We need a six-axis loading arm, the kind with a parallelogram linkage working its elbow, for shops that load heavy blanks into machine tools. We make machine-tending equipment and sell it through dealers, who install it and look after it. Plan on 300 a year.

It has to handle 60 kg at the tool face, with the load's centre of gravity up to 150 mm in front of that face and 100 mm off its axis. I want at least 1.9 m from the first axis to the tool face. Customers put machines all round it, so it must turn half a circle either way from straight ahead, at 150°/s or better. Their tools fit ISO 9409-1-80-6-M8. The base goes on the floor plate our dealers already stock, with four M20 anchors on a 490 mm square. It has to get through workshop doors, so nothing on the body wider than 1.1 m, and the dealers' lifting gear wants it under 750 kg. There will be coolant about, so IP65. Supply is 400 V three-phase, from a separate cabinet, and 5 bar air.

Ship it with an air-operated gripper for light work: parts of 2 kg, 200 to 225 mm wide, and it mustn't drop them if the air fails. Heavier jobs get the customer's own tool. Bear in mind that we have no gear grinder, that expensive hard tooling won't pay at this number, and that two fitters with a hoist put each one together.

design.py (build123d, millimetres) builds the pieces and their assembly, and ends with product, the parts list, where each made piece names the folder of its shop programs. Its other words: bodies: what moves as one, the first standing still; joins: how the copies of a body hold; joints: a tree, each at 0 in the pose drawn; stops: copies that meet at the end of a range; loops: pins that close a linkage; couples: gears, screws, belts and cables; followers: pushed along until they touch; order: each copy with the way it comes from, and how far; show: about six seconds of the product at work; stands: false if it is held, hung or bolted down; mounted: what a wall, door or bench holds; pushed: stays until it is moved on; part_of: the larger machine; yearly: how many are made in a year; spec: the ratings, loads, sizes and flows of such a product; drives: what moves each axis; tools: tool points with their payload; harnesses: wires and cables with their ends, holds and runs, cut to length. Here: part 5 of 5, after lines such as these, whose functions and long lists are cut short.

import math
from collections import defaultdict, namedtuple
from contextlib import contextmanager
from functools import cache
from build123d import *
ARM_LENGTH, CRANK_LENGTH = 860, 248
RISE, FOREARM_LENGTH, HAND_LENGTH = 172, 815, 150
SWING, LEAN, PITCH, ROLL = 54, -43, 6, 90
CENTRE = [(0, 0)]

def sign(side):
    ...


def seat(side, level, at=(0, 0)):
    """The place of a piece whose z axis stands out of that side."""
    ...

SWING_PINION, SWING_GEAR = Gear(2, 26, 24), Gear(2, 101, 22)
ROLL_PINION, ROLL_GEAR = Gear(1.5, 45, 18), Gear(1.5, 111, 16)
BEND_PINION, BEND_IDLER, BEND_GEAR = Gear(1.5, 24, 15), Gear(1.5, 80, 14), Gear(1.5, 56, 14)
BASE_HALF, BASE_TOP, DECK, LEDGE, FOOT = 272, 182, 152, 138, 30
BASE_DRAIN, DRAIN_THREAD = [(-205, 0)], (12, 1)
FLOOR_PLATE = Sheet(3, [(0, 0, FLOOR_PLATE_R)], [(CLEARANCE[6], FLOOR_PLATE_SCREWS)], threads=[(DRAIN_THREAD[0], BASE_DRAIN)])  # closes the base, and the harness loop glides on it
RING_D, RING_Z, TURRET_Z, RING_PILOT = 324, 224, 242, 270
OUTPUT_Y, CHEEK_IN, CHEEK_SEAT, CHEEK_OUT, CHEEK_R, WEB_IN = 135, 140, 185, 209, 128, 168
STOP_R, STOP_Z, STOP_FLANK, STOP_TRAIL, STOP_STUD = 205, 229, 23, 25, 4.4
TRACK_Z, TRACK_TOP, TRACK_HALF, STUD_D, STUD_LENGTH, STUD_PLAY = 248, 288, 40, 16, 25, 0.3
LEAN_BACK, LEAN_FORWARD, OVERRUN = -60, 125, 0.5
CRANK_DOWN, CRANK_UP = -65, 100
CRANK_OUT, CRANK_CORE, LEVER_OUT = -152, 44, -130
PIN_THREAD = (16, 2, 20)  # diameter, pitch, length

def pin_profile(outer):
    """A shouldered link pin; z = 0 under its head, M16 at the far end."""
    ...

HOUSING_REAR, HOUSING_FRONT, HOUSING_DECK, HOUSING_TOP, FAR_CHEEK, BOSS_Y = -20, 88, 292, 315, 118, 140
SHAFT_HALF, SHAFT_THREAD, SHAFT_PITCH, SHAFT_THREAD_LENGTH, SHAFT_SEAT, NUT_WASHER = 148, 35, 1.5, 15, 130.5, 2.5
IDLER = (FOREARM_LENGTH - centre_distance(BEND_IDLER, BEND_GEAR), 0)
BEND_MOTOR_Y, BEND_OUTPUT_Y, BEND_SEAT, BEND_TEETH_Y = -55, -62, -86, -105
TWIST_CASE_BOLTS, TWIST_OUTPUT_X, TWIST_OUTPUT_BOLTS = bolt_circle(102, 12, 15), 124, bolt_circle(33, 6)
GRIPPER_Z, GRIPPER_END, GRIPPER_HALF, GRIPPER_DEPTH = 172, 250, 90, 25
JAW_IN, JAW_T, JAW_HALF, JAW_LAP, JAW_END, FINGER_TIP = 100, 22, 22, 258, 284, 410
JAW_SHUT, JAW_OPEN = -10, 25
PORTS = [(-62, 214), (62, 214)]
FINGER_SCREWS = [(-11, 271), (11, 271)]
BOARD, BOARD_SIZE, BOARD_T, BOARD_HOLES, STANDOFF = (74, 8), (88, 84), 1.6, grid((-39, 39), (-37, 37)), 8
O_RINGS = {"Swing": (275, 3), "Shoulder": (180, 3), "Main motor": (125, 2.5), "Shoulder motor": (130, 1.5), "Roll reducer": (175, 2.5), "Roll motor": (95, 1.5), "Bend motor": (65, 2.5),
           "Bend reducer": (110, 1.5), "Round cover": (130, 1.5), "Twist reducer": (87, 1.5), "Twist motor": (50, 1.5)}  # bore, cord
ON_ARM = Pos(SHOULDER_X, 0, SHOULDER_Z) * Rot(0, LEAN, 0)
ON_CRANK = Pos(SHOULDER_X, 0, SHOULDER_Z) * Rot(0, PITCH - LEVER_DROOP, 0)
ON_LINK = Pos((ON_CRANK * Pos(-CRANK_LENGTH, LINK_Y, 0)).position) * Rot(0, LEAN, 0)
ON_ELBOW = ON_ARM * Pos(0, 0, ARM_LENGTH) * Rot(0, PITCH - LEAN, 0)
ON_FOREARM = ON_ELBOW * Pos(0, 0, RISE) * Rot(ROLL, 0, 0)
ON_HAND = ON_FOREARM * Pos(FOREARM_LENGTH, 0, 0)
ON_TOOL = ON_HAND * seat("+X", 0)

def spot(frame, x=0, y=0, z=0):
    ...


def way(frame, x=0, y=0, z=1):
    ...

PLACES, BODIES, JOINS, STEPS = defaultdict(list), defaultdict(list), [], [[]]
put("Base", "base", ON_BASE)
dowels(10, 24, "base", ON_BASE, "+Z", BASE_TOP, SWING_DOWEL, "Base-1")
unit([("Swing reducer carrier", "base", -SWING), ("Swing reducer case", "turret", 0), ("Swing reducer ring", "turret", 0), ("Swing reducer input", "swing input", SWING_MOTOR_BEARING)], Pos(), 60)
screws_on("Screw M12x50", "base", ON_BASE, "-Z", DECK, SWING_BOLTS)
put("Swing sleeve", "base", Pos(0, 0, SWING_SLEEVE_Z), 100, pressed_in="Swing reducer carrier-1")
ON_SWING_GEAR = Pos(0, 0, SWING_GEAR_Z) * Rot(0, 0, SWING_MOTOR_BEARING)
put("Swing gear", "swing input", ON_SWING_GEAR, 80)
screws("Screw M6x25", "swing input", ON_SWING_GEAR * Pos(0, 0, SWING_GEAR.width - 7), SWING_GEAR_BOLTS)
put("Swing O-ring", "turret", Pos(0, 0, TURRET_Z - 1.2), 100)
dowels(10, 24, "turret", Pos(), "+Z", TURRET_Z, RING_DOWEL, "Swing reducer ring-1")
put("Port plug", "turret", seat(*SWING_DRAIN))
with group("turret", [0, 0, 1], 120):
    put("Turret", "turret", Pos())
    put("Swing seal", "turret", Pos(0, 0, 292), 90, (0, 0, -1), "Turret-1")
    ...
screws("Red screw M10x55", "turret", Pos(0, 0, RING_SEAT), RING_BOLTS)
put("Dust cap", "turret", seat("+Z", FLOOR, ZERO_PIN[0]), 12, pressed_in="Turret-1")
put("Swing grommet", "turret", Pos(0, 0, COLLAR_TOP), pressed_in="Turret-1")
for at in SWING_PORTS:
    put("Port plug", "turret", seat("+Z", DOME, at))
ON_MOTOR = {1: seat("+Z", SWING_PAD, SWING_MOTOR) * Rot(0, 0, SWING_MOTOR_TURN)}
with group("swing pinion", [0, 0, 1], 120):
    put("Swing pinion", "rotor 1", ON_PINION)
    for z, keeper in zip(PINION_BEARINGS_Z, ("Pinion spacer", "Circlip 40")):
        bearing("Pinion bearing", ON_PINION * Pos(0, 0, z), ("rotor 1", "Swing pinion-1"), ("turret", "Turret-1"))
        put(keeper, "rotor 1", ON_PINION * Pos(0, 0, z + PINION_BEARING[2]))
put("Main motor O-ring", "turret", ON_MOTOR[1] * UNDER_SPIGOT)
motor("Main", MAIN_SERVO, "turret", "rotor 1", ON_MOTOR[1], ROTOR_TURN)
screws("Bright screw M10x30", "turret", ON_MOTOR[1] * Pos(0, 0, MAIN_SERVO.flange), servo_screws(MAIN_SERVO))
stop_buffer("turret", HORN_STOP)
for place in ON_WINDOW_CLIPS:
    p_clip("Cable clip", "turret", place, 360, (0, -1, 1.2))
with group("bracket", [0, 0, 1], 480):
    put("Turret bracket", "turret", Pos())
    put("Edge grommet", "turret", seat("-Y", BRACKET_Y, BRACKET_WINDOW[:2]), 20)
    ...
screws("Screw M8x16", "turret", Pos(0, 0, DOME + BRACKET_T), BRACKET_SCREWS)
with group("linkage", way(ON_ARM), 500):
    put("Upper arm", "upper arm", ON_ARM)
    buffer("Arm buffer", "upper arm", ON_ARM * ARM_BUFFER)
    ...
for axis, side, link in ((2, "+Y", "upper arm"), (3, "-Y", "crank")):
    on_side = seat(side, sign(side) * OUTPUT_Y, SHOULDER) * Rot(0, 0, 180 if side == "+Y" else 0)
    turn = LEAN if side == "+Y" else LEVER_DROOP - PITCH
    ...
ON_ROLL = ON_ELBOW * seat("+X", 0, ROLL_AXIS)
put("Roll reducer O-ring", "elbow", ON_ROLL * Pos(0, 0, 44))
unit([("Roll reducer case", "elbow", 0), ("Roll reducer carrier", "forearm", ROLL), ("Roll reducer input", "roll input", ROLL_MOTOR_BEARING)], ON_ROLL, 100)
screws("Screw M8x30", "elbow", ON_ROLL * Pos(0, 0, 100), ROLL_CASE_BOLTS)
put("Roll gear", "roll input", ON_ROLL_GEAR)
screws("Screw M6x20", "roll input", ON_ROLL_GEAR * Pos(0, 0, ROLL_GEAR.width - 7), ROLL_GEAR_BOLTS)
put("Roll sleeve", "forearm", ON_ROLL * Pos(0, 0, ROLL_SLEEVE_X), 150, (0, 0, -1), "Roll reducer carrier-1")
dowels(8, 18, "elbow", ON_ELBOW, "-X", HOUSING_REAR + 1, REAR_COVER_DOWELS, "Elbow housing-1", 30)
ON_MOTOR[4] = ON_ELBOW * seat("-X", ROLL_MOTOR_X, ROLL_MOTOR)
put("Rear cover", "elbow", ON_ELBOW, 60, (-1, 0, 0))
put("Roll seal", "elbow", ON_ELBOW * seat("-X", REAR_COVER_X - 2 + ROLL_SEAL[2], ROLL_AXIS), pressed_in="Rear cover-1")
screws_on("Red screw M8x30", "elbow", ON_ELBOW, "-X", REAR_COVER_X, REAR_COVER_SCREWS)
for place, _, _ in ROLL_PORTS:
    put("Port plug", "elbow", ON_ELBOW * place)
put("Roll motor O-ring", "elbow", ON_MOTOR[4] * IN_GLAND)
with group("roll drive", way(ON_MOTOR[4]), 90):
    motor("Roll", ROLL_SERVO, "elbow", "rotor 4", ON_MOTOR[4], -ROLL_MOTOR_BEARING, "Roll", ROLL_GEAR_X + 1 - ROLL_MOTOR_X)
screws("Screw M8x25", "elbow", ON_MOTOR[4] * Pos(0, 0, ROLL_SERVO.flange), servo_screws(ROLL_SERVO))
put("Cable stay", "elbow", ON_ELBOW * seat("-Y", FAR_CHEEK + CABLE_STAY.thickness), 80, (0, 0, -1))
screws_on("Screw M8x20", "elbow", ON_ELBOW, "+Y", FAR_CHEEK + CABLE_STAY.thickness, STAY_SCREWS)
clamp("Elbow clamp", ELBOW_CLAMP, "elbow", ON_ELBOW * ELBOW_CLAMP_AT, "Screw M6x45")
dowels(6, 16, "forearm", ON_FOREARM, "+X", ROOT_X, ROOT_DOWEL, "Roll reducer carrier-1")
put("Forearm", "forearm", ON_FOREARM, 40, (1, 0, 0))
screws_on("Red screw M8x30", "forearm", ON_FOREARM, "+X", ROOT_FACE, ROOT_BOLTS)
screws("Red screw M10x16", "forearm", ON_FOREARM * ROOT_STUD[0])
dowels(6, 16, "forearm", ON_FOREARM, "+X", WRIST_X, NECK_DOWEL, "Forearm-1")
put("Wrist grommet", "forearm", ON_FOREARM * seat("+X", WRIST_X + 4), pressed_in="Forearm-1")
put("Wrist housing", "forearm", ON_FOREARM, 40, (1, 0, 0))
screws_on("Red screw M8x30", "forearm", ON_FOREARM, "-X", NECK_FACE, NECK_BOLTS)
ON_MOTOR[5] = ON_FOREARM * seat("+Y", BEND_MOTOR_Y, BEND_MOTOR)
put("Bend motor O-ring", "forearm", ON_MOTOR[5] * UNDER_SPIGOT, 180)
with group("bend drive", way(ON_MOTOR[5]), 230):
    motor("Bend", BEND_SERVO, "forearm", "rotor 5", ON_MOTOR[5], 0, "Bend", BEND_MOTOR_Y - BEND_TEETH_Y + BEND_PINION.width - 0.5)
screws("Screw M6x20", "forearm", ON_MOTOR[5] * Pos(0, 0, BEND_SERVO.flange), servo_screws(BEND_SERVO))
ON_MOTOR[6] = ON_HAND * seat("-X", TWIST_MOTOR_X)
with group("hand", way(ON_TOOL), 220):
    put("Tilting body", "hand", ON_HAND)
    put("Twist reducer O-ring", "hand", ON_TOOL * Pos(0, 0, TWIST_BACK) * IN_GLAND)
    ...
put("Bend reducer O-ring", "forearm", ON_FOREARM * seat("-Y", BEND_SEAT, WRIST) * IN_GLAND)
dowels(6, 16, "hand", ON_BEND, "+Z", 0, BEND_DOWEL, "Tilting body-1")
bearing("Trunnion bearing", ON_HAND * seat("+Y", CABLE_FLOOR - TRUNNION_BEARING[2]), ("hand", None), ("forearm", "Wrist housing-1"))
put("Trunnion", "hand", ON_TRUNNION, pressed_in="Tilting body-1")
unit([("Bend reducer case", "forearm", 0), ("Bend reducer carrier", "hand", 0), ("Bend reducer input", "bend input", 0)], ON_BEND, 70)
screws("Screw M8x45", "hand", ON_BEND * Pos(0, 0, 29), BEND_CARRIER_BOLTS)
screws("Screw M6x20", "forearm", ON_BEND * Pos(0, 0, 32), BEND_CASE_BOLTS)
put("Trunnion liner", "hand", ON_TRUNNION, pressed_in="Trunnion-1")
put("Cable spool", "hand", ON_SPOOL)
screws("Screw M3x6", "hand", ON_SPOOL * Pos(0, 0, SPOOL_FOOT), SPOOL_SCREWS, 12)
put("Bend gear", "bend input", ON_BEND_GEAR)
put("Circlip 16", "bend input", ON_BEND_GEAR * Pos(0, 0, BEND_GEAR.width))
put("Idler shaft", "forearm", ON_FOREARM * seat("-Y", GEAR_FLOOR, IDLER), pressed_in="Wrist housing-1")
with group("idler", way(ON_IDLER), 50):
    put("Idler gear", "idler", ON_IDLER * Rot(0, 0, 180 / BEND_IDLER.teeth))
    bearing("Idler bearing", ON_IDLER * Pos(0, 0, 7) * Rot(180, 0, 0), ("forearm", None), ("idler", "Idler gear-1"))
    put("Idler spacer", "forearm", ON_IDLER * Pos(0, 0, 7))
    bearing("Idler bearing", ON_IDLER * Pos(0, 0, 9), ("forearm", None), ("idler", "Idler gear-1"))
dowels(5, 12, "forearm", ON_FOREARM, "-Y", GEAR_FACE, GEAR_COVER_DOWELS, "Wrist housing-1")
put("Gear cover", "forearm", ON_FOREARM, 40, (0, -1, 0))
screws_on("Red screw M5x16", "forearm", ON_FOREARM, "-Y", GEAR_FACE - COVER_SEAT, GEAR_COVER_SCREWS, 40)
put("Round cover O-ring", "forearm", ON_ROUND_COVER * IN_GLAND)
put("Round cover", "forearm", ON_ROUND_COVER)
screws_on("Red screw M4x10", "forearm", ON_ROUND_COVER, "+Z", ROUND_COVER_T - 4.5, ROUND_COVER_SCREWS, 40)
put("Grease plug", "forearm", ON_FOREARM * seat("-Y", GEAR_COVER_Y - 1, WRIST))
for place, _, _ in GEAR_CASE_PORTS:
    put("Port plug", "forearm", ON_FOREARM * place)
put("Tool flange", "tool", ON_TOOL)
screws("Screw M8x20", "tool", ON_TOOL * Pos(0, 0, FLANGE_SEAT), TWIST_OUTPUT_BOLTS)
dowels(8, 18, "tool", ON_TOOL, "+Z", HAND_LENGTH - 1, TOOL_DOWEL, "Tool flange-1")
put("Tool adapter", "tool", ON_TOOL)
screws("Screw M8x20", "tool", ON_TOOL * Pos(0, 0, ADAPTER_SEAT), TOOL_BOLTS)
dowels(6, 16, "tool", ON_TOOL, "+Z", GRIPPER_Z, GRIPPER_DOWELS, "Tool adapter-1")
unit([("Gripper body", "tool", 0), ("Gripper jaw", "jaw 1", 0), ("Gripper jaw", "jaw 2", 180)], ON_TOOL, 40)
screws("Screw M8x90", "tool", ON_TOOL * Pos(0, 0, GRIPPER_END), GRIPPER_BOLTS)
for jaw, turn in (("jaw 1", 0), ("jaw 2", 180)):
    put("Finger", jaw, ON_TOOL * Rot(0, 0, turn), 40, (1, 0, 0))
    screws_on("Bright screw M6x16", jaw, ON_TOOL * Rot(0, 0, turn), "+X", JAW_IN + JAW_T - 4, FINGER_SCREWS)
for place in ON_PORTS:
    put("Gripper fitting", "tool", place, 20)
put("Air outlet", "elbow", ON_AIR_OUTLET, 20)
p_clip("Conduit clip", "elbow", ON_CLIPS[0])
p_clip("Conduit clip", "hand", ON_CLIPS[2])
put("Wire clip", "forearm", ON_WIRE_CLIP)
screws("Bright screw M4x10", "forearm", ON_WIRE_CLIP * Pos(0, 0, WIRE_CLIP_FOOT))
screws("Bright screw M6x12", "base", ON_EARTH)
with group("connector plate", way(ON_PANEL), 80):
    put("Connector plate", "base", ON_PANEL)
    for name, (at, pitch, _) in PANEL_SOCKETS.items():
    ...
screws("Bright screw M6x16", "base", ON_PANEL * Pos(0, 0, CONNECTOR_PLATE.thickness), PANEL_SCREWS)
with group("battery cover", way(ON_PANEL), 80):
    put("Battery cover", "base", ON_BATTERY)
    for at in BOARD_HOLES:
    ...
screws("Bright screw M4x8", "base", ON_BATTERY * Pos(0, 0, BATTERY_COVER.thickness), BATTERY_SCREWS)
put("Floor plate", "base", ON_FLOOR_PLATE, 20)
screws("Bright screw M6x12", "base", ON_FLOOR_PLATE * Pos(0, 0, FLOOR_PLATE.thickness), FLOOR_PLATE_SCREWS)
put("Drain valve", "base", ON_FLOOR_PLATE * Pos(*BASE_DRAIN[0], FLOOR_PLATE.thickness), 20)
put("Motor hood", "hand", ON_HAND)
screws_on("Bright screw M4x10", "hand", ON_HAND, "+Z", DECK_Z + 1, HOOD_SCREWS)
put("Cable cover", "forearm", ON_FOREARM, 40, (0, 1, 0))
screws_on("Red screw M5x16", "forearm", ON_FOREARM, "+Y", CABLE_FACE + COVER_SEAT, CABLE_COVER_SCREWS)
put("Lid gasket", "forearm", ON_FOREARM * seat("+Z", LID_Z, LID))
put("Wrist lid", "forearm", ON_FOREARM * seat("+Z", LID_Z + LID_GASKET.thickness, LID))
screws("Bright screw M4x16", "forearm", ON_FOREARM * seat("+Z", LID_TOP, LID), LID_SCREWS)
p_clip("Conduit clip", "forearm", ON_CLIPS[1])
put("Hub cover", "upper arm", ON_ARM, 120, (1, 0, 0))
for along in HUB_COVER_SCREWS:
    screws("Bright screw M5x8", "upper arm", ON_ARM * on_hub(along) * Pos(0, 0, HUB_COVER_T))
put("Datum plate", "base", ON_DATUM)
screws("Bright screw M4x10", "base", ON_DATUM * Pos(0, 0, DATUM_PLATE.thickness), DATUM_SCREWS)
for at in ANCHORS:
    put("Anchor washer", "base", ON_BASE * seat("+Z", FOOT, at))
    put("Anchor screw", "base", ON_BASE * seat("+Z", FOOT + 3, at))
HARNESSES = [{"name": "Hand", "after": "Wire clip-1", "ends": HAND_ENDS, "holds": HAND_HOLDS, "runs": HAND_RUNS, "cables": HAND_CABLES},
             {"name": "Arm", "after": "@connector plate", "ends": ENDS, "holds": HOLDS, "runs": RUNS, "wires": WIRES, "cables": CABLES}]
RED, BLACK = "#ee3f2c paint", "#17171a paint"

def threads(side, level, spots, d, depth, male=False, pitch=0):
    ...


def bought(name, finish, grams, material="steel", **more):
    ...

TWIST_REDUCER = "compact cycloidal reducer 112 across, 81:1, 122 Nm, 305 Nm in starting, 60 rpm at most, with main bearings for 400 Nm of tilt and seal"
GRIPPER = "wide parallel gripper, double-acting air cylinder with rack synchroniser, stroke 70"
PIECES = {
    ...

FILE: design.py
    "Twist reducer output": bought(TWIST_REDUCER, RED, 1900, threads=threads("+Z", TWIST_OUTPUT_X, TWIST_OUTPUT_BOLTS, 8, 15)),
    "Twist reducer input": bought(TWIST_REDUCER, "steel", 110),
    "Gripper body": bought(GRIPPER, "aluminium", 1600, "aluminium", threads=threads("+Y", GRIPPER_DEPTH, PORTS, 5, 6)),
    "Gripper jaw": bought(GRIPPER, "aluminium", 650, "aluminium", threads=threads("+X", JAW_IN + JAW_T / 2, FINGER_SCREWS, 6, JAW_T / 2)),
    "Gripper fitting": bought("push-in elbow M5, 5 mm tube", "black plastic", 6, "brass", threads=threads("+Z", 0, CENTRE, 5, 4, True)),
    "Gripper valve": bought("5/2 solenoid valve 24 V 2 W with push-in ports", BLACK, 180, "aluminium"),
    "Air inlet": bought("push-in bulkhead union M14x1 with non-return valve, 8 mm tube", "brass", 28, "brass", threads=threads("+Z", 0, CENTRE, 14, 18, True, 1)),
    "Air outlet": bought("push-in tee on an M10 stud, 8 mm tube, with a self-closing branch", "brass", 35, "brass", threads=threads("+Z", 0, CENTRE, 10, 7, True)),
    "Power socket": bought("heavy-duty panel socket size 16B, 40 crimp contacts 500 V 16 A, two leading earth contacts and a screen clamp", "grey paint", 290, "aluminium"),
    "Signal socket": bought("heavy-duty panel socket size 10B, 42 crimp contacts 250 V 10 A", "grey paint", 220, "aluminium"),
    "Needle bearing": bought("needle roller bearing NK 80/25 80x95x25, 127 kN static", "steel", 310),
    "Needle race": bought("needle bearing inner ring IR 70x80x35 C3", "steel", 310),
    "Hub seal": bought("lip seal 80x95x8", "black rubber", 25, "rubber NBR"),
    "Swing seal": bought("lip seal 70x90x10", "black rubber", 35, "rubber NBR"),
    "Elbow seal": bought("lip seal 48x62x8", "black rubber", 15, "rubber NBR"),
    "Roll seal": bought("lip seal 45x60x8", "black rubber", 15, "rubber NBR"),
    **{f"{name} O-ring": {"bought": f"ORING {bore}x{cord}", "material": "rubber NBR"} for name, (bore, cord) in O_RINGS.items()},
    "Dowel 8x18": {"bought": "ISO2338 8x18"},
    "Dowel 6x16": {"bought": "ISO2338 6x16"},
    "Dowel 5x12": {"bought": "ISO2338 5x12"},
    **{f"Diamond pin {size}": bought(f"diamond dowel pin {size}, hardened and ground, p6 shank", "steel", grams) for size, grams in {"10x24": 12, "8x18": 6, "6x16": 3, "5x12": 1.5}.items()},
    "Set screw": {"bought": "ISO4026 M5x6"},
    "Port plug": {"bought": "ISO4026 M8x8", "finish": RED},
    "Earth nut": {"bought": "ISO4032 M6", "finish": "zinc steel"},
    "Pin washer": {"bought": "ISO7089 M16"},
    "Pin nut": bought("all-metal locknut ISO 7042 M16", "zinc steel", 33, threads=threads("-Z", 0, CENTRE, 16, 14.8)),
    "Locknut": bought("self-locking shaft nut KM 7 M35x1.5", "steel", 55, threads=threads("-Z", 0, CENTRE, SHAFT_THREAD, 8, pitch=SHAFT_PITCH)),
    "Circlip 16": bought("circlip DIN 471 16x1", "blackened steel", 1, "spring steel", flexible=True),
    "Circlip 40": bought("circlip DIN 471 40x1.75", "blackened steel", 6, "spring steel", flexible=True),
    "Sealing disc": bought("Nilos ring for 32004 X", "zinc steel", 2),
    "Nut washer": bought("support washer DIN 988 35x45x2.5", "steel", 12),
    "Idler spacer": bought("shim washer DIN 988 15x21x2", "steel", 3),
    "Friction ring": bought("rubber washer 16x24x3", "black rubber", 1, "rubber NBR"),
    "Stop stud": bought("shoulder screw ISO 7379 16x25 M12", "blackened steel", 88, threads=threads("+Z", -STUD_LENGTH, CENTRE, 12, 18, True)),
    "Dust cap": bought("push-in cap for an 8 mm hole", "black plastic", 1, "LDPE"),
    "Swing grommet": bought("slit sealing insert 76, IP66, for 13 cables and 2 hoses", "black rubber", 70, "rubber NBR"),
    "Wrist grommet": bought("slit sealing insert 84, IP66, for 4 cables", "black rubber", 95, "rubber NBR"),
    "Trunnion liner": bought("slit sealing insert 19, IP66, for 2 cables", "black rubber", 4, "rubber NBR"),
    "Anchor screw": bought("socket head anchor screw M20", "blackened steel", 170, hosted=True, threads=threads("+Z", 0, CENTRE, 20, FOOT + 3, True)),
    "Anchor washer": {"bought": "ISO7089 M20", "finish": "zinc steel"},
    "Standoff": bought("hexagon spacer M3x8, tapped through", "brass", 1, "brass", threads=threads("-Z", 0, CENTRE, 3, STANDOFF)),
    "Grease fitting": bought("angled grease and vent fitting M8", "zinc steel", 50, threads=threads("+Z", 0, CENTRE, 8, 7, True)),
    "Grease plug": bought("screw plug DIN 908 M16x1.5", RED, 25, threads=threads("+Z", 0, CENTRE, 16, 12, True, 1.5)),
    "Drain valve": bought("drain and breather plug M12x1, IP66", "brass", 10, "brass", threads=threads("+Z", 0, CENTRE, DRAIN_THREAD[0], FLOOR_PLATE.thickness, True, DRAIN_THREAD[1])),
    "Buffer": bought("steel-backed polyurethane buffer 76x40x19, 95 Shore A", "black rubber", 110, "TPU"),
    "Arm buffer": bought("steel-backed polyurethane buffer 76x22x19, 95 Shore A", "black rubber", 60, "TPU"),
    "Swing buffer": bought("steel-backed polyurethane buffer 54x36x36, 95 Shore A", "black rubber", 150, "TPU"),
    "Trunk clamp": bought("split cable clamp 26 with riser", "black plastic", 75, "PP"),
    "Arm clamp": bought("split cable clamp 23 with riser", "black plastic", 65, "PP"),
    "Elbow clamp": bought("split cable clamp 23", "black plastic", 40, "PP"),
    "Wire clip": bought("screw-on cable clip 7", "black plastic", 3, "PA6"),
    "Cable clip": bought("rubber-lined P-clip 14", "zinc steel", 14),
    "Edge grommet": bought("open grommet for a 56 hole in 6 plate", "black rubber", 9, "rubber NBR", flexible=True),
    "Conduit clip": bought("P-clip 17", "zinc steel", 12),
}
PIECES["Elbow shaft"]["threads"] = [t for side in ("-Z", "+Z") for t in threads(side, sign(side) * SHAFT_HALF, CENTRE, SHAFT_THREAD, SHAFT_THREAD_LENGTH, True, SHAFT_PITCH)]
for pin, outer in (("Crank pin", CRANK_OUT), ("Lever pin", LEVER_OUT)):
    PIECES[pin]["threads"] = threads("-Z", pin_profile(outer)[0][1], CENTRE, PIN_THREAD[0], PIN_THREAD[2], True)


def hinge(name, on, moves, frame, **more):
    return {"name": name, "type": "hinge", "on": on, "moves": moves, "at": spot(frame), "axis": way(frame), **more}


def geared(follows, drive, ratio, follower, driver, **more):
    return {"follows": follows, "drive": drive, "ratio": ratio, "between": [follower, driver], **more}


def drive(joint, size, number, rated, peak, speed):
    return {"joint": joint, "by": [f"{size} servo stator-{number}", f"{size} servo rotor-{number}"], "rated": rated, "peak": peak, "speed": speed, "brake": True}


product = {
    "name": "Parallelogram-link loading robot",
    "yearly": 300,
    "pieces": PIECES,
    "bodies": dict(BODIES),
    "joins": JOINS,
    "joints": [
        hinge("axis 1", "base", "turret", Pos(0, 0, RING_Z), range=[-180 - SWING, 180 - SWING]),
        hinge("swing stop", "turret", "swing stop", Pos(0, 0, TRACK_Z), range=[-STOP_TRAIL, STOP_TRAIL], holds_by=["Pin washer-1", "Turret-1"]),
        # Axes 2 and 3 reach their ends only together: buffers and controller keep axis 2 less axis 3 between -20 and 109
        hinge("axis 2", "turret", "upper arm", ON_ARM * seat("+Y", CHEEK_SEAT), range=[LEAN_BACK - LEAN, LEAN_FORWARD - LEAN], after={"axis 3": 32}),
        hinge("axis 3", "turret", "crank", ON_CRANK * seat("+Y", -CHEEK_SEAT), range=[CRANK_DOWN, CRANK_UP], after={"axis 2": 60}),
        hinge("elbow", "upper arm", "elbow", ON_ELBOW * seat("+Y", 0)),
        hinge("link", "crank", "link", ON_LINK * seat("+Y", 0)),
        hinge("axis 4", "elbow", "forearm", ON_ROLL * Pos(0, 0, HOUSING_FRONT), range=[-180 - ROLL, 180 - ROLL]),
        hinge("axis 5", "forearm", "hand", ON_HAND * seat("+Y", BEND_SEAT), range=[-123, 123]),
        hinge("axis 6", "hand", "tool", ON_TOOL * Pos(0, 0, 97), range=[-180, 180]),
        hinge("swing input", "turret", "swing input", ON_SWING_GEAR),
        hinge("roll input", "elbow", "roll input", ON_ROLL * Pos(0, 0, 60)),
        hinge("bend input", "forearm", "bend input", ON_HAND * seat("+Y", BEND_SEAT)),
        hinge("idler", "forearm", "idler", ON_FOREARM * seat("+Y", BEND_TEETH_Y, IDLER)),
        *[hinge(f"rotor {k}", body, f"rotor {k}", ON_MOTOR[k] * Pos(0, 0, 40)) for k, body in enumerate(("turret", "turret", "turret", "elbow", "forearm", "hand"), 1)],
        *[{**hinge(jaw, "tool", jaw, ON_TOOL * seat(side, 0, (0, 220))), "type": "slide", "range": [JAW_SHUT, JAW_OPEN]} for jaw, side in (("jaw 1", "+X"), ("jaw 2", "-X"))],
    ],
    "stops": [{"joint": "swing stop", "at": s * STOP_TRAIL, "between": [f"Stop stud-{k}", "Turret-1"]} for k, s in enumerate((-1, 1), 1)],
    "followers": [{"joint": "swing stop", "between": [f"Swing buffer-{k}", "Base-1"], "pushed": True} for k in (1, 2)],
    "loops": [{"between": ["link", "elbow"], "at": spot(ON_LINK, 0, 0, ARM_LENGTH), "axis": [0, 1, 0]}],
    "couples": [
        geared("swing input", "axis 1", 35, "Swing reducer input-1", "Swing reducer carrier-1", unit=True),
        geared("rotor 1", "swing input", -SWING_GEAR.teeth / SWING_PINION.teeth, "Swing pinion-1", "Swing gear-1"),
        geared("rotor 2", "axis 2", 156, "Shoulder reducer input-1", "Shoulder reducer carrier-1", unit=True),
        geared("rotor 3", "axis 3", -156, "Shoulder reducer input-2", "Shoulder reducer carrier-2", unit=True),
        geared("roll input", "axis 4", -33, "Roll reducer input-1", "Roll reducer carrier-1", unit=True),
        geared("rotor 4", "roll input", ROLL_GEAR.teeth / ROLL_PINION.teeth, "Roll pinion-1", "Roll gear-1"),
        geared("bend input", "axis 5", -41, "Bend reducer input-1", "Bend reducer carrier-1", unit=True),
        geared("idler", "bend input", -BEND_GEAR.teeth / BEND_IDLER.teeth, "Idler gear-1", "Bend gear-1"),
        geared("rotor 5", "idler", -BEND_IDLER.teeth / BEND_PINION.teeth, "Bend pinion-1", "Idler gear-1"),
        geared("rotor 6", "axis 6", 81, "Twist reducer input-1", "Twist reducer output-1", unit=True),
        geared("jaw 2", "jaw 1", 1, "Gripper jaw-2", "Gripper jaw-1", unit=True),
    ],
    # Rated torque is at most the motor's, times the ratio, times 0.8, and no more than the reducer's nominal torque. Speed is the top speed of a move, not its mean.
    "drives": [
        drive("axis 1", "Main", 1, 1940, 4900, 170),
        drive("axis 2", "Main", 2, 1600, 4000, 150),
        drive("axis 3", "Main", 3, 1600, 4000, 165),
        drive("axis 4", "Roll", 1, 221, 600, 265),
        drive("axis 5", "Bend", 1, 221, 600, 250),
        drive("axis 6", "Twist", 1, 118, 304, 340),
        {"joint": "jaw 1", "by": ["Gripper body-1", "Gripper jaw-1"], "rated": 227, "peak": 270, "speed": 100},
    ],
    "tools": [{"on": "Tool flange-1", "at": spot(ON_TOOL, 0, 0, HAND_LENGTH), "payload_kg": 60}],
    "harnesses": HARNESSES,
    "order": STEPS[0],
    "show": [
        {"move": {"axis 1": -50, "axis 2": 95, "axis 3": 45, "axis 4": -90, "axis 5": 39, "axis 6": 90, "jaw 1": JAW_OPEN}, "seconds": 1.6},
        {"move": {"jaw 1": JAW_SHUT}, "seconds": 0.5},
        {"move": {"axis 2": 40, "axis 3": 15, "axis 5": 69}, "seconds": 0.9},
        {"move": {"axis 1": 45, "axis 2": 75, "axis 3": 25, "axis 5": 59, "axis 6": 0}, "seconds": 1.3},
        {"move": {"jaw 1": JAW_OPEN}, "seconds": 0.5},
        {"move": {"axis 1": 0, "axis 2": 0, "axis 3": 0, "axis 4": 0, "axis 5": 0, "jaw 1": 0}, "seconds": 1.4},
    ],
    "stands": False,
    "mounted": ["Base-1"],
    "part_of": "robot cell",
    "spec": {"grams": 645000, "volts": 400, "ip": 65, "mates": [["Tool flange-1", "PCD 80"]]},
}
